Visit note: restaurant delivery robot with three trays and a low deck

The buyer leases robots to restaurants and looks after them with its own technicians. Waiting staff are short, so the robot carries dishes from kitchen to table and used crockery back. About 300 a year.

**Load.** 10 kg on each tray and 10 kg on the deck. A 280 mm plate lies flat on every level, with 120 mm clear height between levels. Guests reach the trays from both sides and from behind. Half a litre of spilt soup stays on its tray, and trays wash in the sink.

**Room.** At most 600 x 500 mm on the floor, 1,400 mm high and 65 kg empty. It turns round within a 700 mm aisle.

**Driving.** 1.2 m/s, finding its own way among guests. Ramps of 5 degrees, lift gaps of 35 mm, sills of 8 mm. From full speed it stops within 0.5 m on a dry floor. An emergency stop can be struck from ahead and from behind, and cuts the drive without software. Without power it stays put on a ramp, yet staff can push it away. A 40 N push at the top tray must not lift a wheel.

**Power.** 25.6 V, ten hours a charge, moving half the time. The buyer's dock has two sprung contacts, minus 80 mm and plus 110 mm above the floor, giving 29.2 V and 5 A. The robot may arrive 25 mm off to either side. One technician changes the battery in the restaurant.

**Fits.** The buyer's 9.7-inch touch panel computer, 168 x 217 x 22 mm, VESA 75.

**Looks.** Smooth, rounded, black and white like a waiter, no cables showing.

The maker is a small sheet-metal and plastics-forming shop. Its bar, tube and plate come in inch sizes, and it has no injection moulds or casting tools.

**Design reasoning**

**What the loads ask**

Four levels at 10 kg make 40 kg. I enter the empty robot at 50 kg, but a first sum of the groups comes nearer 55, so drives and brakes are sized for 95 kg gross.

On a 5 degree ramp gravity pulls with 95 x 9.81 x sin 5° = 81 N. Rolling at 2 % adds 19 N, and speeding up at 0.5 m/s² adds 48 N. The quick stop needs more grip: 0.45 m from 1.2 m/s means 1.6 m/s², or 152 N at the floor.

**One column in front**

Guests reach in from three sides, which leaves the front for structure. Two posts at the rear corners would shorten the trays' lever, but they stand where hands and plates go. So the trays are cantilevers.

A full tray's load acts 230 mm behind the middle of the column. Three give 3 x 98 N x 0.23 m = 68 Nm, about 80 Nm with the trays' own weight. Two steel tubes, 38.1 x 19.05 x 1.5 mm at 100 mm centres, have a section modulus of about 2,980 mm³ together, so they see 27 MPa. They are welded to rails and a foot plate, which eight M6 screws hold to the upper plate.

Each tray hangs on two tubes of 25.4 x 12.7 mm. At the root plate 98 N x 197 mm over 778 mm³ is 25 MPa, and the tray sags about 0.25 mm under the load. Four M6 screws join root plate and column, so a damaged tray comes off alone.

The tubes hide in a formed pan. On them lies an aluminium grid, and on that a loose dish without a hole, 9 mm deep. The dish holds about a litre and goes to the sink. The trays stand 208 mm apart. The pan deepens towards the column, and there the clear height is least, at 138 mm above the rim of the tray below.

**Keeping the drive wheels on the floor**

Two wheels driven at different speeds turn the robot on the spot. A steered axle would need more aisle. The farthest corner lies about 307 mm from the point between the wheels, so the turning circle is 615 mm.

Four castors carry the corners, and six wheels on a rigid plate don't all touch a real floor. Springing each drive wheel by itself fails too. At a friction of 0.4 the stop needs 152 / 0.4 = 380 N on the tyres. Springs that strong leave little over 100 N of the empty robot's 490 N on four castors, and it rocks.

The load has to set the grip. On each side a rocker pivots 95 mm behind the drive axle, with the drive wheel ahead and the rear castor behind. Going forward, the castor touches 102 mm behind the pivot, so the tyre takes 102/197 = 52 % of what the rocker carries. With the hubs' own weight the tyres hold about 42 % of the loaded robot: 0.4 x 0.42 x 932 N = 157 N, against the 152 N needed. That is thin: braking presses the tyres down through the rockers, but also shifts weight from them to the unsprung front castors. A hydraulic damper on each side calms the swing. Rubber rings end it at 5 degrees, and a light spring of 16 N keeps the drive wheel down.

The rocker is a bent channel of 4.76 mm steel. Its shaft is 42CrMo4 steel in two bronze bushes of 5/8 inch. The tyre runs 60 mm outboard of the rocker's middle, so the outer bush takes the most: half of some 320 N, plus a tilting moment of 13 Nm over 35 mm, or about 530 N. Over 15.9 x 9.5 mm that is 3.5 MPa. The post between its cheeks is milled aluminium on two dowels.

**Drive and brakes**

The 148 N of the ramp case is 148 x 0.086 / 2 = 6.4 Nm a wheel. A bought hub motor with a 172 mm tyre gives 7 Nm rated and 18 peak, and turns at 133 rpm for 1.2 m/s. A geared motor beside the wheel would take the battery's place between the wheels.

Each hub has a spring-applied brake of 6 Nm. Together they hold 12 / 0.086 = 140 N against 81 N on the ramp. A sunk button behind the head opens them only while it is held.

Two latching stop buttons sit on the head, one behind and one on its left flank, wired in series. One contact starts the braking ramp, which takes 0.75 s. The other drops the relays about 1.3 s later without the controller, and the brakes close.

**Base, sensors and battery**

The 4.76 mm steel bottom plate is the datum. Four turned aluminium posts carry an aluminium middle plate and a steel upper plate. Between those two runs a slot 36 mm high for the lidar, which sees ahead and to both sides. A depth camera looks out through the column. A pressure-sensitive bumper covers what both miss at a crawl.

The battery holds 640 Wh and lies flat and low between the wheels. Computer, screen, lidar and camera take 24 W. Brake coils and rolling take some 45 W while moving, so half the time moving averages under 50 W, before converter losses.

The rear panel is the service door. Behind its four screws and one gate screw the battery slides out, and all five fuses stand in a row. The panel carries two nickel-plated brass bars, 76 mm long, at the dock's heights.

**Skin**

Steel covers would weigh 14.9 kg/m² at 1.9 mm, against 3.2 for 3 mm ABS. On the base alone that adds some 13 kg and uses up the mass allowance, and the double curves need dies. So the covers are thermoformed ABS, which asks for draft, round edges and trimmed rims. Skirts and chin are cut from one tub, apron and lower band from another. Seams are 0.8 mm, and cleats bonded inside keep screws off the white faces.

The deck has no holes. It sits on hook-and-loop pads, tilts up and draws out rearward, which opens the electronics from above. Foam rims round the openings below keep stray water off the boards. Gaskets and mats are die cut, emblems and badge laser cut.

**Cables**

There are fourteen harnesses. Each motor lead has a slack loop for the rocker's swing. Head wiring climbs inside the column on tie mounts, and plate holes have grommets.

**Order of building**

Front castors, posts and rockers go on the bottom plate, then the battery box with its boards, chin and rear panel. Middle plate, lower white covers and upper plate follow, then column, head bracket, covers and trays from the top down. The skirts go on last, from below.

**Check against the brief**

- Size: met, 545 x 455 x 1,260 mm. Aisle: met, 615 mm turning circle; to be checked again with the longer bumper.
- Mass: met by estimate, 50 to 55 kg; to be weighed.
- Load: met at rest in the uprights and the trays' tubes, with 27 and 25 MPa against a yield of 235; the fatigue of their welds is to be worked out, and the plates under the column and the deck are to be tested. Plates: met; the smallest flat floor is the deck's, 330 x 314 mm. Clear height: met, 138 mm at the column.
- Access from three sides: met, with the column only in front. Washing: met, as the 414 x 400 mm dish lifts out. Spills: met while it stands on a level floor, but missed on the ramp, where a dish 9 mm deep keeps under 0.2 litre, and when it speeds up or stops quickly. The dishes need a higher rim, worked out for half a litre on the ramp and tried with soup in the quick stop, where it surges. As the head sits right above the top dish, the trays must hang lower by the added rim, and further apart if that takes more than the 18 mm which the clear height can spare.
- Speed: met on a clear way, but missed near people, where the bumper as drawn allows only a crawl, and a longer one about 0.4 of the 1.2 m/s asked for; in reverse too it stays slower, at 0.6 m/s at most. Both limits are still to be put to the buyer. Ramp: met on torque, 4.3 of the rated 7 Nm at steady speed and 6.4 while speeding up; the tyres' grip on it is to be tested. Parking on the ramp: met by the brakes, 1.7 times over; the grip belongs to the same test.
- Stop: 0.45 m by calculation, which leaves 0.04 s for the braking to set in. That delay and the tyres' load while braking are to be worked out, and the stop is to be tested, as the grip margin is thin. On a wet floor I expect about 0.6 m.
- Gap and sill: to be tested. A castor sinks 4 mm into a 35 mm gap. I expect sills near 10 mm to need a slow zone of about 0.4 m/s.
- Push: to be tested; I estimate 49 N forward when empty. Backward, sideways and with only the top tray loaded are still to be worked out.
- Emergency stop: met from behind and without software. From ahead it isn't shown: the flank button faces left and shows under 15 mm beside the head, so it must face forward or pass a reach trial. Moving it by hand: met while the battery has charge; missed with a flat one, as the release then needs a charger or spare pack on the charging socket. The release button needs a small reserve battery of its own, which gives both brake coils 0.6 A at 24 V; its size, its charging and its socket on the board are still to be worked out.
- Ten hours: to be tested. Dock: met, with over 30 mm to either side. Battery change: met, 6.5 kg behind five screws. Screen: met, in a bay 217.8 mm wide with VESA 75 holes.
- Looks: met, with no cable outside. Finding its way among guests: to be tested.
- Making: met as to tools, as no part made here is cast or injection moulded; the hours for 300 a year are to be worked out.

Some weak spots remain. A 20 mm step stops this robot on its 75 mm castors, so such steps need a ramp or a barrier in the map. In reverse the castors swing round, and the tyres' share falls to 36 to 40 %. At 36 % the grip of 0.4 x 0.36 x 932 N = 134 N would stop it from 1.2 m/s in 0.51 m, and braking in reverse lifts the tyres, which makes the stop longer still. So the controller holds it to 0.6 m/s in reverse: to stop from there within 0.5 m takes 0.36 m/s², or 34 N, a quarter of that grip. The stop test has to confirm it. Near people it reverses only at a crawl, as no bumper covers its back. The bumper is nearly flush, so its stroke covers creeping speed only. A foot or a child that lidar and camera miss could be hit at full speed, so the bumper needs more stroke, and near people the robot must keep to a speed which that stroke can stop. Both have to be worked out and the contact force tested; they cost time and length, and the 55 mm left of the brief's 600 stop about 0.4 m/s at best, at 1.6 m/s². The head leans over the front of the top tray, so tall glasses belong at the rear. The skirts' screws are reached only from below.

The model that follows still has the shallow dishes and the flush bumper, and no reserve battery. I won't release it until dishes, tray heights, bumper, reserve battery, the stop from ahead and the speed limits near people are settled.

design.py (build123d, millimetres) builds the pieces and their assembly, and ends with product, the parts list, where each made piece names the folder of its shop programs. Its other words: bodies: what moves as one, the first standing still; joins: how the copies of a body hold; joints: a tree, each at 0 in the pose drawn; stops: copies that meet at the end of a range; loops: pins that close a linkage; rolls: how it runs on the floor; springs: their two ends; order: each copy with the way it comes from, and how far; show: about six seconds of the product at work; along: threaded on before the wire is fixed; carries: the load of its use; yearly: how many are made in a year; spec: the ratings, loads, sizes and flows of such a product; drives: what moves each axis; tools: tool points with their payload; harnesses: wires and cables with their ends, holds and runs, cut to length. Part 1 of 3:

FILE: design.py
"""Restaurant delivery robot: two hub wheels on rockers and four castors under a deck, one front column, three trays and a screen head.

X points forward, Y left; the origin is on the floor between the drive wheels.
"""
import functools
import math
from bisect import bisect
from itertools import accumulate

from build123d import *


# ---- Stock
THIN, SHEET, PLATE, THICK = 1.9, 2.66, 4.76, 6.35  # 14 and 12 gauge, 3/16 and 1/4 inch
CROSS_T, CAP_T = 7.94, 9.53  # 5/16 and 3/8 inch
TUBE_WALL, TUBE_R = 1.5, 2.5
WALL, SEAM, BOND = 3, 0.8, 0.1  # ABS covers, the gap between two of them, a bond line
CLEAR = {3: 3.4, 4: 4.5, 5: 5.5, 6: 6.6, 8: 9}
PITCH = {3: 0.5, 4: 0.7, 5: 0.8, 6: 1, 8: 1.25}
CORE = {3: 2.5, 4: 3.3, 5: 4.2, 6: 5, 8: 6.8}
STANDOFF_D, CLINCH_D = {3: 4.2, 4: 7.1}, {4: 5.4, 6: 8.7}
UP, DOWN, FORE, AFT, LEFT = (0, 0, 1), (0, 0, -1), (1, 0, 0), (-1, 0, 0), (0, 1, 0)
ON_BASE = (Align.CENTER, Align.CENTER, Align.MIN)

# ---- Heights
FLOOR_Z = 34  # top of the bottom plate
HEM_Z = FLOOR_Z - PLATE - WALL  # underside of the skirt
APRON_Z, CHIN_Z, BAND_Z, SKIRT_Z = 66, 150, 194, 206
SLOT_Z0, SLOT_Z1 = 234, 270  # lidar slot
MIDDLE_TOP = SLOT_Z0 - WALL - 0.2
MIDDLE_Z = MIDDLE_TOP - SHEET
FOOT_Z = SLOT_Z1 + SHEET
RAIL_Z = FOOT_Z + PLATE
BELT_Z, RIM_Z, WAIST_Z, NECK_Z = 333, 364, 556, 1040
TRAY_PITCH = 208
TRAY_Z = [NECK_Z - k * TRAY_PITCH for k in range(3)]

# ---- Plans of eight tangent arcs: rear x, front x, half width, widest x; radii of the rear and front corners, rear, front and sides
BASE = (-264, 270, 225, -30, 85, 135, 1500, 900, 3000)
WELL = (-210, 152, 173, -50, 80, 118, 900, 400, 900)
TRAY = (-234, 178, 200, -10, 80, 110, 800, 700, 900)
HEAD = (-220, 122, 137, -20, 60, 72, 900, 420, 2500)

# ---- Tower: z, rear x, widest x, front x, half width, fullness in front (along, across), fullness behind (along, across)
TOWER = [
    (250, -265, -40, 270, 226, 4.3, 3.6, 5.1, 4.9),
    (296, -262, -38, 270, 223, 4.2, 3.6, 5.0, 4.8),
    (333, -254, -25, 270, 216, 3.9, 3.5, 4.6, 4.6),
    (370, -233, 5, 270, 202, 3.7, 3.4, 4.3, 4.4),
    (410, -185, 60, 270, 181, 3.5, 3.3, 3.6, 3.6),
    (460, -95, 140, 270, 152, 3.0, 3.1, 2.8, 2.8),
    (510, 0, 208, 270, 128, 2.4, 2.8, 2.3, 2.3),
    (560, 85, 234, 270, 112, 2.1, 2.5, 2.1, 2.1),
    (660, 148, 237, 270, 97, 2.1, 2.5, 2.1, 2.3),
    (770, 158, 239, 268, 93, 2.1, 2.5, 2.1, 2.6),
    (870, 160, 233, 260, 101, 2.1, 3.0, 2.1, 2.8),
    (960, 163, 220, 245, 117, 2.1, 4.4, 2.1, 3.4),
    (1060, 160, 194, 214, 139, 2.0, 9.0, 2.1, 4.6),
]
TOWER_STEP, FOOT_LEAN = 27, math.radians(4)

# ---- Side views, from PATH_X forward: (None, length) or (radius, turn)
PATH_X, SPLIT_X, CHIN_X, BUMPER_X, DOCK_HALF = -310, 50, 177, 206, 82
BACK_X, SCOOP_R, EDGE_R = 180, 190, 10  # back of the column, the sweep from the deck rim up into it, and their edge
SEAM_PATH = [(None, SPLIT_X - PATH_X), (183, 88), (None, 200), (1100, 22)]  # white meets black
SCOOP_PATH = [(None, BACK_X - SCOOP_R - PATH_X), (SCOOP_R, 90), (None, 600)]
ARCH_X, ARCH_R, BEVEL_W, BEVEL_DEPTH = 92, 84, 12, 1.5  # the apron's arch and the bevel round it
ARCH_PATH = [(None, ARCH_X - PATH_X), (ARCH_R, -90), (None, 18), (26, 90), (None, 100)]
APRON_FLARE, APRON_R, APRON_LIP = 3.3, 6, 11
SKIRT_INSET, HEM_INSET, HEM_R, HEM_LIP = 4.25, 8.1, 8, 29
WHEEL_BAY = (164, 150, 208)  # length, inner and outer y
CORE_PLAN = [(-239, 190), (18, 190), (166, 42)]  # left corners of the core that closes the slot behind the lidar
CORE_DRAFT, CORE_POST_D, CORE_DUCT_D = math.radians(3), 22, 42
CORE_SCREWS = [(x, s * y) for x, y in ((-165, 166), (70, 105)) for s in (1, -1)]

# ---- Service and spills
# The deck tilts up off its pads and draws out rearward. A straight driver then reaches all screws of board and computer, and both lift out at the side.
# Openings: x, y, length, width, corner radius. Each has a coaming round it; what is spilt runs off through the drains, over the castor wells.
HATCH, CENTRE_WINDOW, SIDE_WINDOW = (-78, 0, 252, 290, 36), (-60, 0, 288, 54, 5), (-87, 133, 234, 86, 12)
COAMING_W, COAMING_H = 5, 8
DRAIN_D, CORE_DRAINS = 8, [(-130, s * 170) for s in (1, -1)]
DRAINS = CORE_DRAINS + [(x, s * y) for x, y in ((185, 152), (-160, 196)) for s in (1, -1)]
SEAM_LAP, SEAM_LIP, SEAM_LEG = 6, 1.5, 1.3  # sponge seal under the deck's edge: its lap each way, and the thickness of lip and leg

# ---- Trim
EMBLEM_AT, EMBLEM_D, EMBLEM_T = (82, 115), 134, 4
STRIP_W, STRIP_T, STRIP_Z = 48, 2, 180
BADGE_Z, BADGE_D, BOW_Z, BOW_R, BOW_T = 668, 62, 976, 460, 1
CAMERA_Z, CAMERA_WINDOW, CAMERA_HOLES = 500, (34, 104), 45
CAMERA, LENS_D, LENSES, LIGHT_SEAL_T = (26, 92, 36), 10, [(0, y) for y in (-33, -11, 11, 33)], 1.2

# ---- Running gear
# The front castors are fixed, so that the body leans on them as it brakes. On each side a damped rocker carries the drive wheel and the rear castor:
# the tyres take over two fifths of the weight, empty or loaded, and their own braking presses them down.
WHEEL_D, WHEEL_W, TRACK = 172, 50, 360
AXLE_Z, AXLE_D, AXLE_FLATS, AXLE_END = WHEEL_D / 2, 16, 13, 99
FRONT_X, FRONT_Y, REAR_X, REAR_Y, ROCKER_Y = 185, 105, -175, 140, 120
CASTOR_H, CASTOR_D, TRAIL, CASTOR_PLATE, CASTOR_HOLES, CASTOR_SWING = 100, 75, 22, 62, 45, 65
CASTORS = [(x, s * y) for x, y in ((FRONT_X, FRONT_Y), (REAR_X, REAR_Y)) for s in (1, -1)]
WELL_BACK, WELL_AHEAD = 3, 7  # the rear castors swing back as they rise, and forward as they sink
CASTOR_SQUARE = [(i * CASTOR_HOLES / 2, j * CASTOR_HOLES / 2) for i in (1, -1) for j in (1, -1)]
WING_H, WING_WEB = CASTOR_H - FLOOR_Z, FRONT_Y - CASTOR_SWING
WING_CASTORS = [(x, y + s * FRONT_Y) for s in (1, -1) for x, y in CASTOR_SQUARE]
WING_FEET = [(x, y) for x in (-22, 22) for y in (-20, 20)]
PIVOT_X, PIVOT_Z, SWING = -95, 137, 5  # degrees each way
WEB_Z = CASTOR_H + CAP_T  # underside of the rocker
ROCKER_W, ROCKER_TAIL, ROCKER_NOSE, ROCKER_TOP, CHEEK_H, CHEEK_END = 60, REAR_X - 26, 68, WEB_Z + PLATE, 46, 25
ROCKER_WINDOW = (42, 47, 6)  # length, width and corner radius of the window in the web, in which the pivot post stands; both bends run on past it
CHEEK_R = 20  # where a cheek rises from the tail to the pivot
CARRIER = (52, 42, WEB_Z - AXLE_Z + 6)
AXLE_SLOT, CAP_Z = (AXLE_D + 0.1, CARRIER[2] - WEB_Z + AXLE_Z + AXLE_FLATS / 2), AXLE_Z - AXLE_FLATS / 2 - CAP_T
CAP_HOLES, SHOE_HOLES = ([(i * x, j * 11) for i in (-1, 1) for j in (1, -1)] for x in (16, 11))
KEY_HOLE_D = 14  # the axle's screws are driven and drawn out through the bottom plate
SHOE_CASTOR = [(x, y + REAR_Y - ROCKER_Y) for x, y in CASTOR_SQUARE]
# The pivot's end play is the journal's length less the post and two flanges: 0.6, and 0.3 at the least. The shaft's collar floats in the inner cheek,
# so neither the bent width of the rocker nor the thrust collar counts.
SHAFT_BORE, SHAFT_PLAY, COLLAR_D, TENON_D, THRUST_T, END_PLAY, SHAFT_KEY = 5 * IN / 8, 0.04, 22, 12, 2.5, 0.6, 6
BUSH_D, BUSH_L, BUSH_FLANGE, BUSH_PRESS = 3 * IN / 4, 3 * IN / 8, 1.6, 0.04
COLLAR_L, THRUST_D, THRUST_HUB = PLATE + THRUST_T, 9 * IN / 8, 4
JOURNAL_L, SHAFT_L = ROCKER_W - 2 * COLLAR_L, ROCKER_W - 1
PIVOT_W, PIVOT_R, PIVOT_FOOT = JOURNAL_L - 2 * BUSH_FLANGE - END_PLAY, 14, (-5, 39)
PIVOT_SCREWS, PIVOT_DOWELS, DOWEL, DOWEL_SEAT = [(5, 0), (28, 0)], [(17, -14), (17, 14)], (5, 12), 8
DOWEL_HOLE, DOWEL_DRILL, KEY_PLAY, KEY_DRILL = 5.1, (4.8, 11), 0.1, 8
PIVOTS = [(PIVOT_X, s * ROCKER_Y) for s in (1, -1)]
ROD_X, ROD_D, ROD_SLOT, RING_D, RING_GRIP, STOP_T = 48, IN / 2, (21, 15), 22, 0.4, 5
STOP_GAP = round((ROD_X - PIVOT_X + RING_D / 2) * math.tan(math.radians(SWING)), 1)
ROD_SHOULDER, ROD_TOP = WEB_Z - STOP_GAP - STOP_T, ROCKER_TOP + STOP_GAP + STOP_T
RODS = [(ROD_X, s * ROCKER_Y) for s in (1, -1)]
SPRING_WIRE, SPRING_D, SPRING_COILS, SPRING_FREE, SPRING_L = 2, 30, 7, 55, 40  # 1.06 N/mm, 16 N as fitted: it presses the drive wheel down
SPRING_CAP_D, SPRING_CAP_T, SPRING_GUIDE = 1.25 * IN, 3, (23, ROCKER_TOP + SPRING_L - ROD_TOP)
DAMPER_FOOT, DAMPER_HEAD, DAMPER_STROKE = (40, 126), (104, 212), 25  # x and z of its eyes, on the rocker and on the front post
DAMPER_L, DAMPER_D, DAMPER_ROD_D, EYE_NECK, EYE_PIN = math.dist(DAMPER_FOOT, DAMPER_HEAD), 14, 5, 12, (8, 12, 11)  # pin: diameter, length, thread
DAMPER_Y = ROCKER_Y - ROCKER_W / 2 - EYE_PIN[1] / 2

# ---- Chassis
POST_D, FRONT_POST_D, SPIGOT_D, POST_L, SLEEVE_L = 13 * IN / 16, 9 * IN / 8, 16, MIDDLE_Z - FLOOR_Z, SLOT_Z1 - MIDDLE_TOP
POSTS = [(x, s * y) for x, y in ((DAMPER_HEAD[0], 70), (-222, 78)) for s in (1, -1)]
POST_FLAT, POST_FLAT_L = DAMPER_Y - EYE_PIN[1] / 2 - POSTS[0][1], 50  # seat of the damper on a front post: from its axis, and down from its shoulder
SPIGOT_L, SPIGOT_PLAY, PILOT_D, PILOT_L = SHEET + SLEEVE_L - 0.3, 0.2, 12, 4
TOMMY_D, TOMMY_Z = 5, 36  # cross hole by which a post or rod is held while its screws are driven
END_THREAD, END_DRILL, LEAD_IN, HEAVY_WASHER_T, WIDE_WASHER_T = 22, 27, 0.5, 4, 3  # M8 in posts, rods and shafts
BATTERY, BATTERY_X, PAD_T = (256, 130, 104), -80, 8  # it slides out rearward once the dock panel and the gate are off
BUFFER, SQUEEZE = (40, 60, 5), 1.5  # foam on the gate: it presses the battery against the front of the lid
PACK_REAR, PACK_FRONT, PACK_Z = BATTERY_X - BATTERY[0] / 2, BATTERY_X + BATTERY[0] / 2, FLOOR_Z + PAD_T
LID_Z, BOX_Y, LIP_X = PACK_Z + BATTERY[2] + 2, BATTERY[1] / 2 + 3, PACK_REAR + SQUEEZE - BUFFER[2]
GATE_W, GATE_TAB, GATE_SCREW_Z = 50, 30, LID_Z + 9
BOX_FEET, BOX_TOPS = [(x, BOX_Y - 13) for x in (-48, 0, 48)], [(x, BOX_Y + 10) for x in (-100, 100)]
SPEAKER_X, SPEAKER_Y, SPEAKER_EARS = 101, 22, 41
BOARD, BOARD_X, BOARD_LIFT = (86, 210, 1.6), -160, 10
BOARD_HOLES = [(x, y) for x in (-38, 38) for y in (-100, -22, 22, 100)]
BOARD_Z, VOLTS = LID_Z + BOARD_LIFT, 25.6
PLUGS = {"J1": (-18, -39.5), "J2": (23, 76), "J3": (23, -76), "J4": (17.5, 88), "J5": (17.5, -88), "J6": (-14, 36),
         "J7": (6, 68), "J8": (6, 38), "J9": (-8, -90), "J10": (-35, -48), "J11": (4, -88)}  # pin 1 of each socket of the board
COMPUTER, COMPUTER_X, EAR_T = (136, 96, 46), -32, 3
COMPUTER_HOLES = [(x, y) for x in (-74, 74) for y in (-20, 20)]
LEAD_X, LEAD_GAP = -100, 30  # notch in wall and lid, through which a motor lead rises
LID_STANDOFFS = [(at + x, y) for at, spots in ((BOARD_X, BOARD_HOLES), (COMPUTER_X, COMPUTER_HOLES)) for x, y in spots]
LIDAR_X, LIDAR_Z, LIDAR_HOLES = 200, 180, [(x, y) for x in (-22, 22) for y in (-18, 18)]
LIDAR_EARS = [(x, y) for x in (-20, 20) for y in (-50, 50)]
DUCT_X, DUCT_D = 134, 30  # cable way through both plates, in the lidar's blind sector
# Section of the lower cleat, inward and down from the middle plate: a nose up under the cover's lip, the foot, and a tongue behind the skirt
CLEAT_T, CLEAT_L, LOWER_HOLE, UPPER_HOLE, CLEAT_SLOT = 6, 25, 13, 17, (10, 5)
CLEAT = [(0, 0), (2.2, -2.6), (3.5, -2.6), (3.5, 0), (19, 0), (19, CLEAT_T), (3.5, CLEAT_T), (3.5, 15.5), (8, 15.5), (8, 33), (6.5, 33), (4.8, 29), (4.8, 19), (0, 19)]
BAR, BAR_Z, BAR_HOLES, BAR_THREAD, BAR_DRILL, BAR_CHAMFER = (12, 76, 11), (80, 110), (-24, 24), 8.5, 10.5, 1.5
BOSS_D, BOSS_L, LUG_T = 8, WALL + 0.2, 0.3  # each bar's bosses reach through the panel: the terminal is clamped metal to metal
SWITCH_AT, SOCKET_AT, SONAR_AT = (0, 174), (36, 174), [(22, 140), (-22, 140)]
PANEL_D, PANEL_HOLE, SONAR_D, STOP_D, STOP_HOLE = 19, 19.3, 18, 22, 22.5  # M19x1, M18x1 and 22 mm (IEC 60947-5-1) panel units
DOCK_SCREWS, JAMB = [(y, z) for y in (-75, 75) for z in (60, 174)], (BOX_Y, DOCK_HALF + 12)
DOCK_HOLES = {PANEL_HOLE: [SWITCH_AT, SOCKET_AT], SONAR_D + 0.3: SONAR_AT, BOSS_D + 0.3: [(y, z) for z in BAR_Z for y in BAR_HOLES], 5: DOCK_SCREWS}

# ---- Column frame
UPRIGHT, UPRIGHT_Y, UPRIGHT_TOP = (1.5 * IN, 0.75 * IN), 50, 1022
FRAME_X = BACK_X + WALL
STRAP_X = FRAME_X + UPRIGHT[0]
RAIL, RAIL_L = (0.75 * IN, IN), 375
FOOT_HOLES = [(x, y) for x in (-180, -40, 70, 205) for y in (-73, 73)]
BEARER_X, BEARER_L, DECK_PAD = (-142, 22), 246, (25, 50, 2.5)
DECK_PADS = [(x, y) for x in BEARER_X for y in (-96, 0, 96)]
DECK_Z = RAIL_Z + RAIL[1] + PLATE + DECK_PAD[2] + WALL
ROOT, ROOT_DROP, WELD_LAND = (112, 45), 13, 4  # plates at a tray's root; the beams' top below its rim; room for the fillet above them
ROOT_X = FRAME_X - CROSS_T - THICK
ROOT_HOLES = [(y, z) for y in (-16, 16) for z in (-8.5, -35)]
ROOT_WINDOW, SEAL_T, SEAL_SQUEEZE = (ROOT[0] + 6, ROOT[1] + 6, 5), 6, 1.1
NECK_HOLES = [(y, z) for y in (-31, 31) for z in (-12, -31)]
BACK_SCREWS = (660, 745, 950)
RIB_Z, RIB_HOLES = (735, 900), (-20, 20)
TIE_X, TIE_Y, TIE_Z, TIE_PITCH, HEAD_TIE = (-72, -5), 72, 385, 147, (-18, -32)  # cable ties on the battery lid, an upright and the head bracket

# ---- Trays
PAN_DEPTH, MAT_T = ROOT_DROP + WALL, 2
DISH_T, DISH_RIM, DISH_Z = 2, 12, THIN - ROOT_DROP
BEAM, BEAM_Y, BEAM_L = (IN, IN / 2), 39, 355
CROSSBAR_X, CROSSBAR_HOLES, INLAY_STANDOFF = (-150, -10), (-16, 16), 10
CROSSBAR_DROP = ROOT_DROP - THIN + INLAY_STANDOFF + PLATE
TRAY_SCREWS = [(x, y) for x in CROSSBAR_X for y in CROSSBAR_HOLES]
CORBEL_PATH = [(None, 330), (330, -36)]

# ---- Head: its own X runs up the face, Y to the right, Z out of the screen
LEAN = math.radians(24)
FACE = Plane((172, 0, 1150), x_dir=(-math.sin(LEAN), 0, math.cos(LEAN)), z_dir=(math.cos(LEAN), 0, math.sin(LEAN)))
BEZEL_DEPTH, HEAD_DEPTH, WINDOW = 20, 46, (150, 199)
SCREEN, GASKET_T, GASKET_GAP = (168, 217, 22), 3, 2  # the foam is squeezed by a third
SCREEN_BACK = -WALL - GASKET_GAP - SCREEN[2]
VESA = [(x, y) for x in (-37.5, 37.5) for y in (-37.5, 37.5)]  # VESA 75
HOUSING_HOLES = [(x, y) for x in (-30, 30) for y in (-62, 62)]
FRAME_HOLES, FRAME_T, FRAME_END, FRAME_STEP = [(x, y) for x in (-30, 30) for y in (-119, 119)], 11, -80, WALL + 0.9  # frame in the bezel
FRAME_RIM, RIM_END = 5, 56  # the frame's two rims, which stand on the inside of the bezel's face
POD_X, POD_H = 66, 14  # seat of the rear stop button
EAR_AT, EAR, EAR_DRAFT, EAR_STOP_Z = (35, -107, -27), (70, 50, 50), math.radians(4), -55  # seat of the stop button on the left flank
RELEASE_AT, RELEASE_L, SPOT_D, SPOT_T = (POD_X, 58), 15, 23, 0.5  # brake release and its spot face, under the fingers of a hand that holds the head

# ---- Bent sheet: plane, corners of the underside, thickness, inside radius, width
ELBOW = FACE.from_local_coords((0, 0, SCREEN_BACK - PLATE))
SKIRT_LEAN, DOCK_SET = (HEM_INSET - SKIRT_INSET) / (SKIRT_Z - HEM_Z), 3.1  # the flat dock panel lies on a chord of the skirt
JAMB_X, JAMB_H = BASE[0] + HEM_INSET + DOCK_SET + WALL - SKIRT_LEAN * (FLOOR_Z - HEM_Z), BAND_Z - FLOOR_Z - 2
FOLDS = {
    "castor bracket": (Plane.YZ, [(s * y, z) for s in (-1, 1) for y, z in [(WING_WEB, 0), (WING_WEB, WING_H), (FRONT_Y + 33, WING_H)][::s]], THICK, 6.5, 66),
    "rocker": (Plane.YZ.offset((ROCKER_TAIL + ROCKER_NOSE) / 2), [(s * ROCKER_W / 2, z) for s in (-1, 1) for z in (0, CHEEK_H)[::s]],
               PLATE, 5, ROCKER_NOSE - ROCKER_TAIL),
    "battery wall": (Plane.YZ, [(BOX_Y - 21, 0), (BOX_Y, 0), *[(BOX_Y + y, LID_Z - FLOOR_Z - THIN) for y in (0, 17)]], THIN, 2, 230),
    "battery lid": (Plane.XZ, [(LIP_X, GATE_SCREW_Z - LID_Z + 6), (LIP_X, 0), (PACK_FRONT, 0), (PACK_FRONT, -25)], THIN, 2, BOARD[1] + 4),
    "dock frame": (Plane.XZ, [(JAMB_X - SKIRT_LEAN * JAMB_H, JAMB_H), (JAMB_X, 0), (POSTS[2][0] + 11, 0)], SHEET, 3, 2 * JAMB[1]),
    "upper cleat": (Plane.XZ, [(18 * math.tan(FOOT_LEAN), 18), (0, 0), (25, 0)], SHEET, 3, CLEAT_L),
    "lidar bracket": (Plane.YZ, [(y, z - SHEET) for s in (-1, 1) for y, z in
                                 [(s * 38, 0), (s * 38, MIDDLE_Z - LIDAR_Z), (s * 59, MIDDLE_Z - LIDAR_Z)][::s]], SHEET, 3, 60),
    "head bracket": (Plane.XZ, [(ELBOW.X - FRAME_X - 46 * math.sin(LEAN), ELBOW.Z - NECK_Z + 46 * math.cos(LEAN)),
                                (0, ELBOW.Z - NECK_Z - (FRAME_X - ELBOW.X) / math.tan(LEAN)), (0, -56)], PLATE, 5, 250),
}


# ==== Outlines and sculpted bodies

def tower_row(z):
    """The tower's sizes at a height, on curves through its rows that never overshoot them."""
    rates = [[(v - u) / (b[0] - a[0]) for u, v in zip(a, b)] for a, b in zip(TOWER, TOWER[1:])]
    slopes = [rates[0], *([2 * p * q / (p + q) if p * q > 0 else 0 for p, q in zip(a, b)] for a, b in zip(rates, rates[1:])), rates[-1]]
    k = min(max(bisect([row[0] for row in TOWER], z) - 1, 0), len(TOWER) - 2)
    h = TOWER[k + 1][0] - TOWER[k][0]
    t = (z - TOWER[k][0]) / h
    return [(1 + 2 * t) * (1 - t) ** 2 * a + t * (1 - t) ** 2 * h * p + t * t * (3 - 2 * t) * b + t * t * (t - 1) * h * q
            for a, b, p, q in zip(TOWER[k], TOWER[k + 1], slopes[k], slopes[k + 1])]


def fullness(row, x, y):
    """1 on the outline of a row, less inside it."""
    _, rear, mid, front, half, *powers = row
    depth, along, across = (front - mid, *powers[:2]) if x > mid else (mid - rear, *powers[2:])
    return abs((x - mid) / depth) ** along + abs(y / half) ** across


def tower_points(z, inset, count, first=0, last=180):
    """Evenly spaced points on the left of the tower, inset from its skin: 0 is the rear, 90 the widest line, 180 the front."""
    row, below, above = tower_row(z), tower_row(z - 0.5), tower_row(z + 0.5)
    _, rear, mid, front, half, *powers = row
    fine, points = [], []
    for k in range(801):
        turn = math.radians(first + (last - first) * k / 800)
        depth, along, across = (rear - mid, *powers[2:]) if math.cos(turn) > 0 else (front - mid, *powers[:2])
        fine.append((mid + depth * abs(math.cos(turn)) ** (2 / along), half * round(abs(math.sin(turn)), 9) ** (2 / across)))
    run = [0, *accumulate(math.dist(a, b) for a, b in zip(fine, fine[1:]))]
    for k in range(count + 1):
        s = run[-1] * k / count
        i = min(bisect(run, s), 800) - 1
        x, y = (u + (v - u) * (s - run[i]) / (run[i + 1] - run[i]) for u, v in zip(fine[i], fine[i + 1]))
        out = Vector(fullness(row, x + 0.5, y) - fullness(row, x - 0.5, y), fullness(row, x, y + 0.5) - fullness(row, x, y - 0.5))
        slope = (fullness(above, x, y) - fullness(below, x, y)) / out.length
        points.append(Vector(x, y, z) - out.normalized() * inset * math.hypot(1, slope))
    return points


def tower_ring(z, inset):
    left = tower_points(z, inset, 28)
    ring = left + [Vector(p.X, -p.Y, z) for p in left[-2:0:-1]]
    return Wire(Edge.make_spline(ring, periodic=True, parameters=list(range(len(ring) + 1))))


@functools.cache
def tower(inset):
    """The one flowing body of which front cover, rear band, deck rim and column back are cut."""
    return Solid.make_loft([tower_ring(z, inset) for z in range(TOWER[0][0], TOWER[-1][0] + 1, TOWER_STEP)])


def side_path(z, steps, shift=0.0):
    """Tangent lines and arcs in XZ that start level at height z; shift moves them up and back."""
    way = lambda angle: Vector(math.cos(math.radians(angle)), 0, math.sin(math.radians(angle)))
    point, heading, edges = Vector(PATH_X, 0, z + shift), 0, []
    for radius, amount in steps:
        if radius is None:
            edges.append(Edge.make_line(point, point + way(heading) * amount))
        else:
            r = math.copysign(radius, amount) - shift
            centre = point + way(heading + 90) * r
            edges.append(Edge.make_three_point_arc(point, *(centre + way(heading - 90 + amount * f) * r for f in (0.5, 1))))
            heading += amount
        point = edges[-1] @ 1
    return edges


def above(z, steps, shift=0.0, top=1200):
    """All that lies above and behind a side path, right across the robot."""
    edges = side_path(z, steps, shift)
    a, b = edges[0] @ 0, edges[-1] @ 1
    lid = Wire.make_polygon([b, (b.X, 0, top), (a.X, 0, top), a], close=False)
    return Solid.extrude(Pos(0, -300, 0) * Face(Wire([*edges, *lid.edges()])), (0, 600, 0))


def zone(x0=-400, x1=400, y0=-400, y1=400, z0=-400, z1=1400):
    return Solid.make_box(x1 - x0, y1 - y0, z1 - z0, Plane((x0, y0, z0)))


def plan_arcs(plan):
    """Centre, radius and the outward directions at both ends of each arc of a plan, anticlockwise."""
    rear, front, half, mid, r_rear, r_front, bow_rear, bow_front, bow_side = plan
    side, centres, radii = Vector(mid, half - bow_side), [], []
    for end, r, bow, way in ((front, r_front, bow_front, 1), (rear, r_rear, bow_rear, -1)):
        centre = Vector(end - way * bow, 0)
        gap, toward = (side - centre).length, (side - centre).normalized()
        along = ((bow - r) ** 2 - (bow_side - r) ** 2 + gap ** 2) / (2 * gap)
        corner = centre + toward * along + Vector(-toward.Y, toward.X) * way * math.sqrt((bow - r) ** 2 - along ** 2)
        centres += [Vector(corner.X, -way * corner.Y), centre, Vector(corner.X, way * corner.Y), Vector(mid, way * side.Y)]
        radii += [r, bow, r, bow_side]
    meets = [(centres[k] - centres[k - 1]).normalized() * (-1) ** k for k in range(8)]
    return list(zip(centres, radii, meets, meets[1:] + meets[:1]))


def bowed(plan, inset=0.0, z=0.0):
    return Face(Wire([Edge.make_three_point_arc(*(centre + Vector(0, 0, z) + n * (r - inset) for n in (a, (a + b).normalized(), b)))
                      for centre, r, a, b in plan_arcs(plan)]))


def tub(plan, z_open, inset_open, z_shut, inset_shut, radius):
    """A drafted body on a plan, rounded at its shut end."""
    body = Solid.make_loft([bowed(plan, inset_open, z_open).outer_wire(), bowed(plan, inset_shut, z_shut).outer_wire()], ruled=True)
    return body.fillet(radius, body.edges().group_by(Axis.Z)[-(z_shut > z_open)])


def skirt_inset(z):
    return HEM_INSET - SKIRT_LEAN * (z - HEM_Z)


def apron_inset(z):
    return APRON_FLARE * (z - SLOT_Z0) / (SLOT_Z0 - APRON_Z)


def skirt_body(inset, top):
    return tub(BASE, top, skirt_inset(top) + inset, HEM_Z + inset, skirt_inset(HEM_Z + inset) + inset, HEM_R - inset)


def apron_body(inset, bottom):
    return tub(BASE, bottom, apron_inset(bottom) + inset, SLOT_Z0 - inset, apron_inset(SLOT_Z0 - inset) + inset, APRON_R - inset)


def on_arch(angle, radius, depth):
    """A point so deep under the apron's left wall, at an angle and a radius about the centre of its arch."""
    x, z = ARCH_X + radius * math.cos(math.radians(angle)), BAND_Z - ARCH_R + radius * math.sin(math.radians(angle))
    corner, side = plan_arcs(BASE)[2:4]
    centre, r, *_ = corner if x > (corner[0] + corner[3] * corner[1]).X else side
    return Vector(x, centre.Y + math.sqrt((r - apron_inset(z) - depth) ** 2 - (x - centre.X) ** 2), z)


def bevel_line(angle):
    return on_arch(angle, ARCH_R, BEVEL_DEPTH), on_arch(angle, ARCH_R + BEVEL_W, 0)


def arch_bevel():
    """What the bevel takes off the left arch. It follows the wall, and runs out at both ends."""
    lines = [(a + (a - b) / 4, b + (b - a) / 4) for a, b in map(bevel_line, range(-30, 131, 5))]
    return Solid.make_loft([Wire.make_polygon([a, b, b + Vector(0, 10), a + Vector(0, 10)]) for a, b in lines])


def well(outset):
    return tub(WELL, DECK_Z + 230, -outset - 20, DECK_Z - outset, -outset, 16 + outset)


@functools.cache
def torso(inset):
    """The tower with the room for the trays scooped out and the deck sunk in."""
    with BuildPart() as part:
        add(tower(inset))
        add(above(RIM_Z, SCOOP_PATH, -inset), mode=Mode.SUBTRACT)
        skin = part.faces().filter_by(GeomType.BSPLINE)[0]
        fillet([e for e in skin.edges() if RIM_Z - 5 < min(v.Z for v in e.vertices()) < NECK_Z], EDGE_R - inset)
        add(well(inset), mode=Mode.SUBTRACT)
        fillet([e for e in part.edges(Select.NEW) if min(v.Z for v in e.vertices()) > RIM_Z - 5], 7 - inset)
    return part.part


def core_body(inset, top):
    corners = CORE_PLAN[::-1] + [(x, -y) for x, y in CORE_PLAN]
    with BuildPart() as part:
        for z in (inset, top):
            with BuildSketch(Plane.XY.offset(z)) as plan:
                Polygon(*corners, align=None)
                fillet([v for v in plan.vertices() if v.X < 100], 62)
                fillet(plan.vertices().group_by(Axis.X)[-1], 30)
                offset(amount=-inset - (SLEEVE_L + 1 - z) * math.tan(CORE_DRAFT))
        loft(ruled=True)
        fillet(part.edges().group_by(Axis.Z)[0], 6 - inset)
    return part.part


@functools.cache
def pan_body(inset):
    """A shallow dish on a keel that hides the beams and deepens into a corbel."""
    with BuildPart() as keel:
        for z, spread in ((-110, 0), (15, 10)):
            with BuildSketch(Plane.XY.offset(z)):
                RectangleRounded(396 + 2 * (spread - inset), 119 + 2 * (spread - inset), 14 + spread - inset)
        loft(ruled=True)
        add(above(-CROSSBAR_DROP - WALL, CORBEL_PATH, inset), mode=Mode.INTERSECT)
        fillet([e for e in keel.edges() if max(v.Z for v in e.vertices()) < 0], 8 - inset)
    with BuildPart() as part:
        add(tub(TRAY, 15, inset - 15 / 4, inset - PAN_DEPTH, inset + (PAN_DEPTH - inset) / 4, 13 - inset))
        add(keel.part)
    return part.part


def dish_body(inset):
    """The hollow of a tray's dish under the flat sheet of its rim."""
    with BuildPart() as part:
        add(tub(TRAY, 6, DISH_RIM + inset - 2, DISH_Z + inset, DISH_RIM + inset - (DISH_Z + inset) / 3, 6 - inset))
        extrude(bowed(TRAY, -12, inset - DISH_T), amount=10, dir=UP)
        fillet(part.faces().filter_by(lambda face: face.inner_wires())[0].inner_wires()[0].edges(), 2 + inset)
    return part.part


def dish_outline():
    """The rim laps the pan's edge, and runs on to the column over the neck of the keel."""
    with BuildSketch() as outline:
        add(bowed(TRAY))
        with Locations((BACK_X - 20.5, 0)):
            RectangleRounded(40, 136, 2)
        fillet([v for v in outline.vertices() if abs(abs(v.Y) - 68) < 0.01 and v.X < BACK_X - 3], 2)
    return outline.sketch


def bezel_body(inset, depth):
    return tub(HEAD, -depth, inset + (BEZEL_DEPTH - depth) / 25, -inset, inset + (BEZEL_DEPTH - inset) / 25, 19 - inset)


def over_neck(inset):
    return FACE.to_local_coords(zone(z0=NECK_Z + SEAM + inset))


def housing_body(inset, depth):
    with BuildPart() as part:
        add(tub(HEAD, -depth, inset + (depth - BEZEL_DEPTH) / 25, inset - HEAD_DEPTH, inset + (HEAD_DEPTH - BEZEL_DEPTH - inset) / 25, 22 - inset))
        add(over_neck(inset), mode=Mode.INTERSECT)
        fillet(part.faces().sort_by(Axis.X)[0].edges().sort_by(Axis.Z)[:-1], 5 - inset)
        with Locations((POD_X, 0, inset - HEAD_DEPTH - POD_H)):
            Cone(25 - 0.8 * inset, 28 - 0.8 * inset, POD_H, align=ON_BASE)
        fillet(part.edges().filter_by(lambda e: e.is_closed).sort_by(Axis.Z)[-1], 3 + inset)
        fillet(part.edges().group_by(Axis.Z)[0], 6 - inset)
        add(ear_body(inset))
    return part.part


def ear_body(inset):
    with BuildPart() as part:
        for depth in (0, EAR[2] - inset):
            less = inset + depth * math.tan(EAR_DRAFT)
            with BuildSketch(Plane(Vector(EAR_AT) - (0, 0, depth))):
                RectangleRounded(EAR[0] - 2 * less, EAR[1] - 2 * less, 16 - less)
        loft(ruled=True)
        fillet(part.edges().group_by(Axis.Z)[0], 6 - inset)
    return part.part


def hem_opening():
    """The opening in the skirt's hem, widened at the drive wheels and round the swing of the castors."""
    with BuildSketch() as opening:
        add(bowed(BASE, HEM_LIP))
        RectangleRounded(WHEEL_BAY[0], 2 * WHEEL_BAY[2], 6)
        fillet([v for v in opening.vertices() if abs(abs(v.X) - WHEEL_BAY[0] / 2) < 0.01 and abs(v.Y) < WHEEL_BAY[2] - 7], 4)
        wells = {at: CASTOR_SWING + 2 * (at[0] < 0) for at in CASTORS}
        for at, radius in wells.items():
            with Locations(at):
                Circle(radius)
        lip = bowed(BASE, HEM_LIP).outer_wire()
        fillet([v for v in opening.vertices() if lip.distance_to(v) < 0.01 and any(abs(math.dist((v.X, v.Y), at) - r) < 0.01 for at, r in wells.items())], 4)
    return opening.sketch


def service_opening(opening, wider=0, side=1):
    x, y, length, width, radius = opening
    with BuildSketch() as outline, Locations((x, side * y)):
        RectangleRounded(length + 2 * wider, width + 2 * wider, radius + wider)
    return outline.sketch


def core_openings():
    with BuildSketch() as openings:
        add(service_opening(HATCH, COAMING_W + 1))
        with Locations(*POSTS[:2]):
            Circle(CORE_POST_D / 2)
        with Locations(*[(x + CORE_POST_D / 2, y) for x, y in POSTS[2:]]):
            SlotOverall(2 * CORE_POST_D, CORE_POST_D)
        with Locations((DUCT_X, 0)):
            Circle(CORE_DUCT_D / 2)
        with Locations(*CORE_DRAINS):
            Circle(DRAIN_D / 2 + 1)
    return openings.sketch


def back_openings():
    with BuildSketch(Plane.YZ) as openings:
        with Locations(*[(0, z - ROOT_DROP - ROOT[1] / 2) for z in TRAY_Z]):
            RectangleRounded(*ROOT_WINDOW)
        with Locations(*[(s * UPRIGHT_Y, z) for z in BACK_SCREWS for s in (1, -1)]):
            Circle(2.5)
    return openings.sketch


def camera_opening():
    with BuildSketch(Plane.YZ) as opening:
        with Locations((0, CAMERA_Z)):
            RectangleRounded(*CAMERA_WINDOW, 8)
    return opening.sketch


def screen_opening():
    with BuildSketch() as opening:
        RectangleRounded(*WINDOW, 4)
    return opening.sketch


def screen_bay(wider):
    """The room of the screen in the bezel's frame, open downward."""
    with BuildSketch() as bay, Locations((-20, 0)):
        RectangleRounded(SCREEN[0] + 40.8 + 2 * wider, SCREEN[1] + 0.8 + 2 * wider, 12 + wider)
    return bay.sketch


def housing_openings():
    """Holes for screws, rear stop button and brake release, and two rows of air slots."""
    with BuildSketch() as openings:
        with Locations(*HOUSING_HOLES):
            Circle(2.5)
        with Locations((POD_X, 0)):
            Circle(STOP_HOLE / 2)
        with Locations(RELEASE_AT):
            Circle(PANEL_HOLE / 2)
        with Locations((-30, 0), (6, 0)), GridLocations(0, 10, 1, 7):
            SlotOverall(26, 4)
    return openings.sketch


def neck_opening():
    with BuildSketch() as opening:
        with Locations((-117, 0)):
            RectangleRounded(34, 84, 5)
    return opening.sketch


def folded(plane, corners, thickness, radius, width):
    """A strip bent at its corners; the metal lies to the left of them."""
    points = [Vector(*corner) for corner in corners]
    ways = [(b - a).normalized() for a, b in zip(points, points[1:])]
    left = lambda way: Vector(-way.Y, way.X)
    sides = []
    for depth in (0, thickness):
        start, edges = points[0] + left(ways[0]) * depth, []
        for corner, a, b in zip(points[1:], ways, ways[1:]):
            r = radius + thickness if a.cross(b).Z > 0 else -radius
            centre = corner - a * abs(r) * math.tan(math.radians(a.get_angle(b)) / 2) + left(a) * r
            arc = [centre - left(way) * (r - depth) for way in (a, (a + b).normalized(), b)]
            edges += [Edge.make_line(start, arc[0]), Edge.make_three_point_arc(*arc)]
            start = arc[2]
        sides.append([*edges, Edge.make_line(start, points[-1] + left(ways[-1]) * depth)])
    ends = [Edge.make_line(sides[0][k] @ -k, sides[1][k] @ -k) for k in (0, -1)]
    return Solid.extrude(plane.offset(-width / 2) * Face(Wire([*sides[0], *sides[1], *ends])), plane.z_dir * width)


# ==== Places

def seat(x, y, z, way=UP):
    """The place of a screw whose head bears at x, y, z and looks along way."""
    return Location(Plane((x, y, z), z_dir=way))


def base_rim(bearing, inset, z):
    """A place on the base's outline at a bearing from the origin, with X looking inward."""
    ray = Vector(math.cos(math.radians(bearing)), math.sin(math.radians(bearing)))
    for centre, r, a, b in plan_arcs(BASE):
        if (centre + a * (r - inset)).cross(ray).Z >= 0 and ray.cross(centre + b * (r - inset)).Z > 0:
            point = ray * (centre.dot(ray) + math.sqrt((r - inset) ** 2 - centre.cross(ray).Z ** 2))
            return Location(Plane((point.X, point.Y, z), x_dir=centre - point, z_dir=UP))


def tower_rim(bearing):
    """The same on the inside of the tower's foot."""
    row, ray = tower_row(FOOT_Z), Vector(math.cos(math.radians(bearing)), math.sin(math.radians(bearing)))
    x, y, _ = ray * (bisect(range(40000), 1, key=lambda k: fullness(row, ray.X * k / 100, ray.Y * k / 100)) / 100)
    inward = Vector(fullness(row, x - 1, y) - fullness(row, x + 1, y), fullness(row, x, y - 1) - fullness(row, x, y + 1)).normalized()
    return Location(Plane(Vector(x, y, FOOT_Z) + inward * (WALL + BOND), x_dir=inward, z_dir=UP))


def on_skirt(arc, z, x=None, y=None):
    """A place on the outside of an arc of the skirt, with Z looking out and X up."""
    centre, r, a, _ = plan_arcs(BASE)[arc]
    r -= skirt_inset(z)
    out = Vector(-math.sqrt(r * r - y * y), y) if x is None else Vector(x - centre.X, math.copysign(math.sqrt(r * r - (x - centre.X) ** 2), a.Y))
    slope = skirt_inset(0) - skirt_inset(1)
    return Location(Plane(centre + out + Vector(0, 0, z), x_dir=out / r * slope + Vector(UP), z_dir=out / r - Vector(0, 0, slope)))


def on_dock(y, z):
    """The same on the dock panel."""
    return on_skirt(5, 0, y=0) * Pos(z, y, -DOCK_SET)


def on_front(z):
    """A place on the middle line of the front cover, with Z looking out and Y up."""
    return Location(Plane((tower_row(z)[3] + BOND, 0, z), x_dir=(0, 1, 0), z_dir=(1, 0, tower_row(z - 0.5)[3] - tower_row(z + 0.5)[3])))


def spot(place):
    return place.position.X, place.position.Y


HEM_SCREWS = {cover: [spot(base_rim(b, HEM_LIP - 6, 0)) for b in bearings] for cover, bearings in
              {"Left skirt": (50, 64, 118, 157.5), "Right skirt": (-50, -64, -118, -157.5), "Chin": (45, 12, -12, -45)}.items()}
LOWER_CLEATS = {"Apron": [base_rim(b, WALL + BOND / 2, MIDDLE_Z) for b in (63, 20, -20, -63)],
                "Lower band": [base_rim(b, WALL + BOND, MIDDLE_Z) for b in (86, 122, 155, -155, -122, -86)]}
UPPER_CLEATS = {"Front cover": [tower_rim(b) for b in (72, -72)], "Upper band": [tower_rim(b) for b in (85, 116, 180, -116, -85)]}
CLEAT_SCREWS = {cover: [spot(place * Pos(hole, 0)) for place in places]
                for cleats, hole in ((LOWER_CLEATS, LOWER_HOLE), (UPPER_CLEATS, UPPER_HOLE)) for cover, places in cleats.items()}
UPPER_SCREWS = [screw for cover in UPPER_CLEATS for screw in CLEAT_SCREWS[cover]]
SIDES = [Rot(0, 0, 0), Rot(0, 0, 180)]  # left, right
WHEELS = [("left", 1, 1), ("right", 2, -1)]  # name, number of the copies, side
WALLS = [Pos(BATTERY_X, 0) * side for side in SIDES]
BRACKET_SCREWS = [(FRONT_X + x, y) for x, y in WING_FEET]
PIVOT_FEET, PIVOT_PINS = ([(a + x, b + y) for a, b in PIVOTS for x, y in spots] for spots in (PIVOT_SCREWS, PIVOT_DOWELS))
BOX_SCREWS, LID_SCREWS = ([spot(wall * Pos(x, y)) for wall in WALLS for x, y in spots] for spots in (BOX_FEET, BOX_TOPS))
SPEAKERS = [(SPEAKER_X, s * SPEAKER_Y) for s in (1, -1)]
SPEAKER_SCREWS = [(x + s * SPEAKER_EARS, y) for x, y in SPEAKERS for s in (1, -1)]
BARS = [on_dock(0, z) for z in BAR_Z]
HEAD_PLACE = Location(FACE)
EAR_SEAT = seat(EAR_AT[0], EAR_AT[1] - EAR[1] / 2 + (EAR_AT[2] - EAR_STOP_Z) * math.tan(EAR_DRAFT), EAR_STOP_Z, (0, -math.cos(EAR_DRAFT), -math.sin(EAR_DRAFT)))
STOPS = [HEAD_PLACE * seat(POD_X, 0, -HEAD_DEPTH - POD_H, DOWN), HEAD_PLACE * EAR_SEAT]
RELEASE = HEAD_PLACE * seat(*RELEASE_AT, SPOT_T - HEAD_DEPTH, DOWN)


# ==== Features that many pieces share

def holes(d, spots, plane=Plane.XY, reach=400):
    """Round holes in the part under way, to reach on both sides of the plane."""
    add([Solid.make_cylinder(d / 2, 2 * reach, Plane(plane.from_local_coords((x, y, -reach)), z_dir=plane.z_dir)) for x, y in spots], mode=Mode.SUBTRACT)


def slots(places):
    """Slots for the cleats' screws, along the cover."""
    with BuildSketch() as sketch, Locations(*places):
        SlotOverall(*CLEAT_SLOT, rotation=90)
    return sketch.sketch


def blind_hole(place, d, depth, drill, drilled):
    """A hole in the part under way, down the place's Z: opened to d so deep, over a drilled one that ends in its point."""
    section = [(0, 0), (d / 2, 0), *[(d / 2, -depth), (drill / 2, -depth)] * (d > drill), (drill / 2, -drilled), (0, -drilled - 0.3 * drill)]
    add(place * turned(section), mode=Mode.SUBTRACT)


def blind_thread(place, size, thread, drilled):
    blind_hole(place, size, thread, CORE[size], drilled)


def turned(section):
    """The body that (radius, z) corners sweep about Z."""
    with BuildPart() as part:
        with BuildSketch(Plane.XZ):
            Polygon(*section, align=None)
        revolve(axis=Axis.Z)
    return part.part


def flat_bar(length, width, thickness, d, spots):
    with BuildPart() as part:
        with BuildSketch():
            RectangleRounded(length, width, 3)
        extrude(amount=thickness)
        holes(d, spots)
    return part.part


def box_tube(plane, section, length):
    with BuildPart() as part:
        with BuildSketch(plane):
            RectangleRounded(*section, TUBE_R)
            RectangleRounded(*(side - 2 * TUBE_WALL for side in section), TUBE_R - TUBE_WALL, mode=Mode.SUBTRACT)
        extrude(amount=length)
    return part.part


def ring(outside, bore, length):
    with BuildPart() as part:
        Cylinder(outside / 2, length, align=ON_BASE)
        Hole(bore / 2)
    return part.part


# ==== Chassis

def make_bottom_plate():
    with BuildPart() as part:
        with BuildSketch():
            add(bowed(BASE, 17))
            with Locations(*CASTORS[:2]):
                Circle(CASTOR_SWING, mode=Mode.SUBTRACT)
            with Locations(*[(x + (WELL_AHEAD - WELL_BACK) / 2, y) for x, y in CASTORS[2:]]):
                SlotCenterToCenter(WELL_AHEAD + WELL_BACK, 2 * CASTOR_SWING, mode=Mode.SUBTRACT)
            with Locations(*[(x, s * y) for x, y in ((255, 135), (-191, 169)) for s in (1, -1)]):
                Rectangle(110, 110, mode=Mode.SUBTRACT)  # the wells open into the corners
            with Locations(*[(0, s * (WHEEL_BAY[1] + 50)) for s in (1, -1)]):
                RectangleRounded(WHEEL_BAY[0], 100, 6, mode=Mode.SUBTRACT)
            with Locations(*SPEAKERS, (234, 0), (90, 125), (90, -125)), GridLocations(0, 11, 1, 2):
                SlotOverall(26, 5, mode=Mode.SUBTRACT)  # sound and cooling air
            with Locations((LIP_X - SHEET, 0)):
                Rectangle(5, GATE_TAB + 0.5, align=(Align.MIN, Align.CENTER), mode=Mode.SUBTRACT)
        extrude(amount=-PLATE)
        holes(PILOT_D, POSTS + RODS)
        holes(CLEAR[6], BRACKET_SCREWS)
        holes(CLEAR[8], PIVOT_FEET)
        holes(DOWEL_HOLE, PIVOT_PINS)
        holes(KEY_HOLE_D, [(x, s * ROCKER_Y + y) for s in (1, -1) for x, y in CAP_HOLES])
        holes(4, BOX_SCREWS + SPEAKER_SCREWS + sum(HEM_SCREWS.values(), []))
    return part.part


def make_castor_bracket():
    with BuildPart() as part:
        add(folded(*FOLDS["castor bracket"]))
        holes(6, WING_FEET + WING_CASTORS)
    return part.part


def pillar(d, foot, shoulder, spigot, top):
    """A bar with a pilot for the bottom plate below and a spigot above, tapped at both ends."""
    pilot = (PILOT_D - SPIGOT_PLAY) / 2
    with BuildPart() as part:
        add(turned([(0, -PILOT_L), (pilot, -PILOT_L), (pilot, foot), (d / 2, foot), (d / 2, shoulder), (spigot / 2, shoulder), (spigot / 2, top), (0, top)]))
        chamfer([part.edges().sort_by(Axis.Z)[k] for k in (0, -1)], LEAD_IN)
        for place in (seat(0, 0, top), seat(0, 0, -PILOT_L, DOWN)):
            blind_thread(place, 8, END_THREAD, END_DRILL)
    return part.part


def make_post():
    """It stands on the foot of the dock frame."""
    with BuildPart() as part:
        add(pillar(POST_D, SHEET, POST_L, SPIGOT_D - SPIGOT_PLAY, POST_L + SPIGOT_L))
        holes(TOMMY_D, [(0, TOMMY_Z)], Plane.XZ)
    return part.part


def make_front_post():
    """A flat under its shoulder takes the damper's upper eye."""
    with BuildPart() as part:
        add(pillar(FRONT_POST_D, 0, POST_L, SPIGOT_D - SPIGOT_PLAY, POST_L + SPIGOT_L))
        add(zone(y0=POST_FLAT, z0=POST_L - POST_FLAT_L), mode=Mode.SUBTRACT)
        holes(6, [(0, DAMPER_HEAD[1] - FLOOR_Z)], Plane.XZ)
        holes(TOMMY_D, [(0, TOMMY_Z)], Plane.XZ)
    return part.part


def make_post_sleeve():
    with BuildPart() as part:
        Cylinder(POST_D / 2, SLEEVE_L, align=ON_BASE)
        chamfer(part.edges().filter_by(GeomType.CIRCLE), LEAD_IN)
        Hole(SPIGOT_D / 2)
    return part.part


def make_middle_plate():
    with BuildPart() as part:
        with BuildSketch():
            add(bowed(BASE, 7))
            add(service_opening(HATCH), mode=Mode.SUBTRACT)
        extrude(amount=SHEET)
        holes(DRAIN_D, DRAINS)
        holes(60, [(LIDAR_X, 0)])
        holes(DUCT_D, [(DUCT_X, 0)])
        holes(SPIGOT_D + 0.2, POSTS)
        holes(CLEAR[4], [(LIDAR_X + x, y) for x, y in LIDAR_EARS])
        extrude(slots([place * Pos(LOWER_HOLE, 0, -MIDDLE_Z) for places in LOWER_CLEATS.values() for place in places]), amount=SHEET, mode=Mode.SUBTRACT)
        holes(CLINCH_D[4], CORE_SCREWS)
    return part.part


def make_upper_plate():
    with BuildPart() as part:
        with BuildSketch():
            add(bowed(BASE, 8))
            add([service_opening(CENTRE_WINDOW), *[service_opening(SIDE_WINDOW, side=s) for s in (1, -1)]], mode=Mode.SUBTRACT)
        extrude(amount=SHEET)
        holes(DUCT_D, [(DUCT_X, 0)])
        holes(CLEAR[8], POSTS)
        holes(CLINCH_D[6], FOOT_HOLES)
        holes(CLINCH_D[4], UPPER_SCREWS)
    return part.part


def coaming(opening):
    """A closed ring of closed-cell foam, stuck on the plate round an opening over the electronics."""
    with BuildPart() as part:
        extrude(service_opening(opening, COAMING_W, side=0), amount=COAMING_H)
        extrude(service_opening(opening, side=0), amount=COAMING_H, mode=Mode.SUBTRACT)
    return part.part

def make_hatch_coaming():
    return coaming(HATCH)


def make_centre_coaming():
    return coaming(CENTRE_WINDOW)


def make_side_coaming():
    return coaming(SIDE_WINDOW)


def make_battery_wall():
    """Its ends are cut away for air, and its flange for the motor lead, whichever side it stands on."""
    with BuildPart() as part:
        add(folded(*FOLDS["battery wall"]))
        with BuildSketch(Plane.XZ), Locations((-110, 0), (110, 0)):
            RectangleRounded(100, 2 * (WING_H + THICK + 4), 8)
        extrude(amount=-BOX_Y, mode=Mode.SUBTRACT)
        with BuildSketch(Plane.XZ), Locations((0, LID_Z - FLOOR_Z)):
            RectangleRounded(2 * (BATTERY_X - LEAD_X) + LEAD_GAP, 16, 2)
        extrude(amount=-2 * BOX_Y, mode=Mode.SUBTRACT)
        holes(CLEAR[4], BOX_FEET)
        holes(CLINCH_D[4], BOX_TOPS)
    return part.part


def make_battery_lid():
    """It carries the power board and the computer."""
    with BuildPart() as part:
        add(folded(*FOLDS["battery lid"]))
        with BuildSketch():
            for x, length, width in ((BATTERY_X, BATTERY[0] + 30, 80), (BATTERY_X, 230, 2 * (BOX_Y + 17)), (BOARD_X, BOARD[0] + 4, BOARD[1] + 4)):
                with Locations((x, 0)):
                    RectangleRounded(length, width, 4)
            with Locations(*[(LEAD_X, s * (BOX_Y + 16)) for s in (1, -1)]):
                RectangleRounded(LEAD_GAP, 40, 4, mode=Mode.SUBTRACT)
        extrude(amount=30, both=True, mode=Mode.INTERSECT)
        holes(CLEAR[4], LID_SCREWS)
        holes(STANDOFF_D[3], LID_STANDOFFS)
        holes(CLINCH_D[4], [(0, GATE_SCREW_Z - LID_Z)], Plane.YZ)
    return part.part


def make_battery_gate():
    """Its tab stands in the bottom plate; one screw holds it to the lid."""
    with BuildPart() as part:
        with BuildSketch():
            RectangleRounded(GATE_W, GATE_SCREW_Z - FLOOR_Z + 6, 4, align=(Align.CENTER, Align.MIN))
            RectangleRounded(GATE_TAB, 2 * PLATE, 2)
        extrude(amount=SHEET)
        holes(CLEAR[4], [(0, GATE_SCREW_Z - FLOOR_Z)])
    return part.part


def make_dock_frame():
    """Two jambs that take the dock panel's screws and back the rear edges of the skirts."""
    with BuildPart() as part:
        add(folded(*FOLDS["dock frame"]))
        with BuildSketch():
            with Locations((JAMB_X - 4, 0)):
                RectangleRounded(30, 2 * JAMB[0], 3)
            with Locations((LIP_X, 0)):
                RectangleRounded(20, GATE_W + 10, 3)
            with Locations(*[(x - WELL_BACK, y) for x, y in CASTORS[2:]]):
                Circle(CASTOR_SWING)
        extrude(amount=JAMB_H + 1, mode=Mode.SUBTRACT)
        holes(PILOT_D, POSTS[2:])
        holes(4, [(z, y) for y, z in DOCK_SCREWS], Plane(Pos(0, 0, -FLOOR_Z) * on_dock(0, 0)), reach=10)
    return part.part


def make_battery_pad():
    with BuildPart() as part:
        with BuildSketch():
            RectangleRounded(180, 88, 8)
        extrude(amount=PAD_T)
    return part.part


def make_battery_buffer():
    with BuildPart() as part:
        with BuildSketch():
            RectangleRounded(*BUFFER[:2], 3)
        extrude(amount=BUFFER[2])
    return part.part


def make_power_board():
    with BuildPart() as part:
        Box(*BOARD, align=ON_BASE)
        holes(3.2, BOARD_HOLES)
    return part.part


def make_lidar_bracket():
    with BuildPart() as part:
        add(folded(*FOLDS["lidar bracket"]))
        holes(22, [(0, 0)])
        holes(CLEAR[3], LIDAR_HOLES)
        holes(CLINCH_D[4], LIDAR_EARS)
    return part.part


def make_charge_bar():
    with BuildPart() as part:
        with BuildSketch():
            SlotOverall(BAR[1], BAR[0], rotation=90)
        extrude(amount=BAR[2])
        chamfer(part.edges().group_by(Axis.Z)[-1], BAR_CHAMFER)
        for y in BAR_HOLES:
            with Locations((0, y, -BOSS_L)):
                Cylinder(BOSS_D / 2, BOSS_L, align=ON_BASE)
            blind_thread(seat(0, y, -BOSS_L, DOWN), 4, BAR_THREAD, BAR_DRILL)
    return part.part


# ==== Suspension

def rocker_channel():
    with BuildPart() as part:
        add(folded(*FOLDS["rocker"]))
        with BuildSketch(Plane.XZ) as cheek:
            Polygon((ROCKER_TAIL, 0), (ROCKER_NOSE, 0), (ROCKER_NOSE, CHEEK_END), (PIVOT_X + 60, CHEEK_END), (PIVOT_X + 10, CHEEK_H),
                    (PIVOT_X - 8, CHEEK_H), (PIVOT_X - 23, CHEEK_END), (ROCKER_TAIL, CHEEK_END), align=None)
            fillet(cheek.vertices().group_by(Axis.X)[1], CHEEK_R)
        extrude(amount=ROCKER_W, both=True, mode=Mode.INTERSECT)
        with BuildSketch(), Locations((ROD_X, 0)):
            SlotOverall(*ROD_SLOT)
        extrude(amount=PLATE, mode=Mode.SUBTRACT)
        holes(COLLAR_D, [(PIVOT_X, PIVOT_Z - WEB_Z)], Plane.XZ)
        holes(6, [(DAMPER_FOOT[0], DAMPER_FOOT[1] - WEB_Z)], Plane.XZ)
        holes(6, CAP_HOLES)
        holes(CLEAR[6], [(REAR_X + x, y) for x, y in SHOE_HOLES])
    return part.part


def make_rocker():
    """A channel with the drive wheel under its front and a castor under its tail. The same piece serves both sides."""
    with BuildPart() as part:
        add(rocker_channel())
        with BuildSketch(), Locations((PIVOT_X, 0)):
            RectangleRounded(*ROCKER_WINDOW)
        extrude(amount=CHEEK_H, mode=Mode.SUBTRACT)
    return part.part


def make_castor_shoe():
    """It sets the rear castor outboard of its rocker, where it swivels clear of the battery."""
    reach = REAR_Y - ROCKER_Y + CASTOR_PLATE / 2
    with BuildPart() as part:
        with BuildSketch(), Locations((0, reach)):
            RectangleRounded(CASTOR_PLATE, reach + CARRIER[1] / 2, 6, align=(Align.CENTER, Align.MAX))
        extrude(amount=CAP_T)
        holes(6, SHOE_HOLES + SHOE_CASTOR)
    return part.part


def make_pivot_post():
    """It stands on the bottom plate, ahead of the castor's well, and leans back to hold both bushes between the rocker's cheeks."""
    (heel, toe), top = PIVOT_FOOT, PIVOT_Z - FLOOR_Z + PIVOT_R
    with BuildPart() as part:
        with BuildSketch(Plane.XZ) as outline:
            Polygon((heel, 0), (toe, 0), (toe, 28), (PIVOT_R, 62), (PIVOT_R, top), (-PIVOT_R, top), (-PIVOT_R, 72), (heel, 45), align=None)
            fillet(outline.vertices().filter_by(lambda v: v.Y > 1), 12)
        extrude(amount=PIVOT_W / 2, both=True)
        holes(BUSH_D, [(0, PIVOT_Z - FLOOR_Z)], Plane.XZ)
        for x, y in PIVOT_DOWELS:
            blind_hole(seat(x, y, 0, DOWN), DOWEL[0], DOWEL_SEAT + 1, *DOWEL_DRILL)
        for x, y in PIVOT_SCREWS:
            blind_thread(seat(x, y, 0, DOWN), 8, END_THREAD, END_DRILL)
    return part.part


def make_pivot_shaft():
    """Collar, journal and tenon, from the inner cheek outward. A key in its socket holds it while its screw is driven."""
    collar, journal, tenon = ((d - SHAFT_PLAY) / 2 for d in (COLLAR_D, SHAFT_BORE, TENON_D))
    shoulder = COLLAR_L + JOURNAL_L
    with BuildPart() as part:
        add(turned([(0, 0), (collar, 0), (collar, COLLAR_L), (journal, COLLAR_L), (journal, shoulder), (tenon, shoulder), (tenon, SHAFT_L), (0, SHAFT_L)]))
        chamfer([part.edges().sort_by(Axis.Z)[k] for k in (0, -1)], LEAD_IN)
        blind_thread(seat(0, 0, SHAFT_L), 8, END_THREAD, END_DRILL)
        blind_hole(seat(0, 0, 0, DOWN), SHAFT_KEY, KEY_DRILL, SHAFT_KEY, KEY_DRILL)
        with BuildSketch():
            RegularPolygon((SHAFT_KEY + KEY_PLAY) / 2, 6, major_radius=False)
        extrude(amount=SHAFT_KEY, mode=Mode.SUBTRACT)
    return part.part


def make_thrust_collar():
    """It centres the shaft's tenon in the outer cheek; the shaft's screw clamps both there."""
    bore, hub = TENON_D / 2, (COLLAR_D - SHAFT_PLAY) / 2
    return turned([(bore, -THRUST_T), (THRUST_D / 2, -THRUST_T), (THRUST_D / 2, 0), (hub, 0), (hub, THRUST_HUB - LEAD_IN), (hub - LEAD_IN, THRUST_HUB), (bore, THRUST_HUB)])


def make_guide_rod():
    """It holds the spring's cap, and its two rubber rings end the rocker's swing."""
    with BuildPart() as part:
        add(pillar(POST_D, 0, ROD_SHOULDER - FLOOR_Z, ROD_D, ROD_TOP - FLOOR_Z))
        holes(TOMMY_D, [(0, TOMMY_Z)], Plane.XZ)
    return part.part
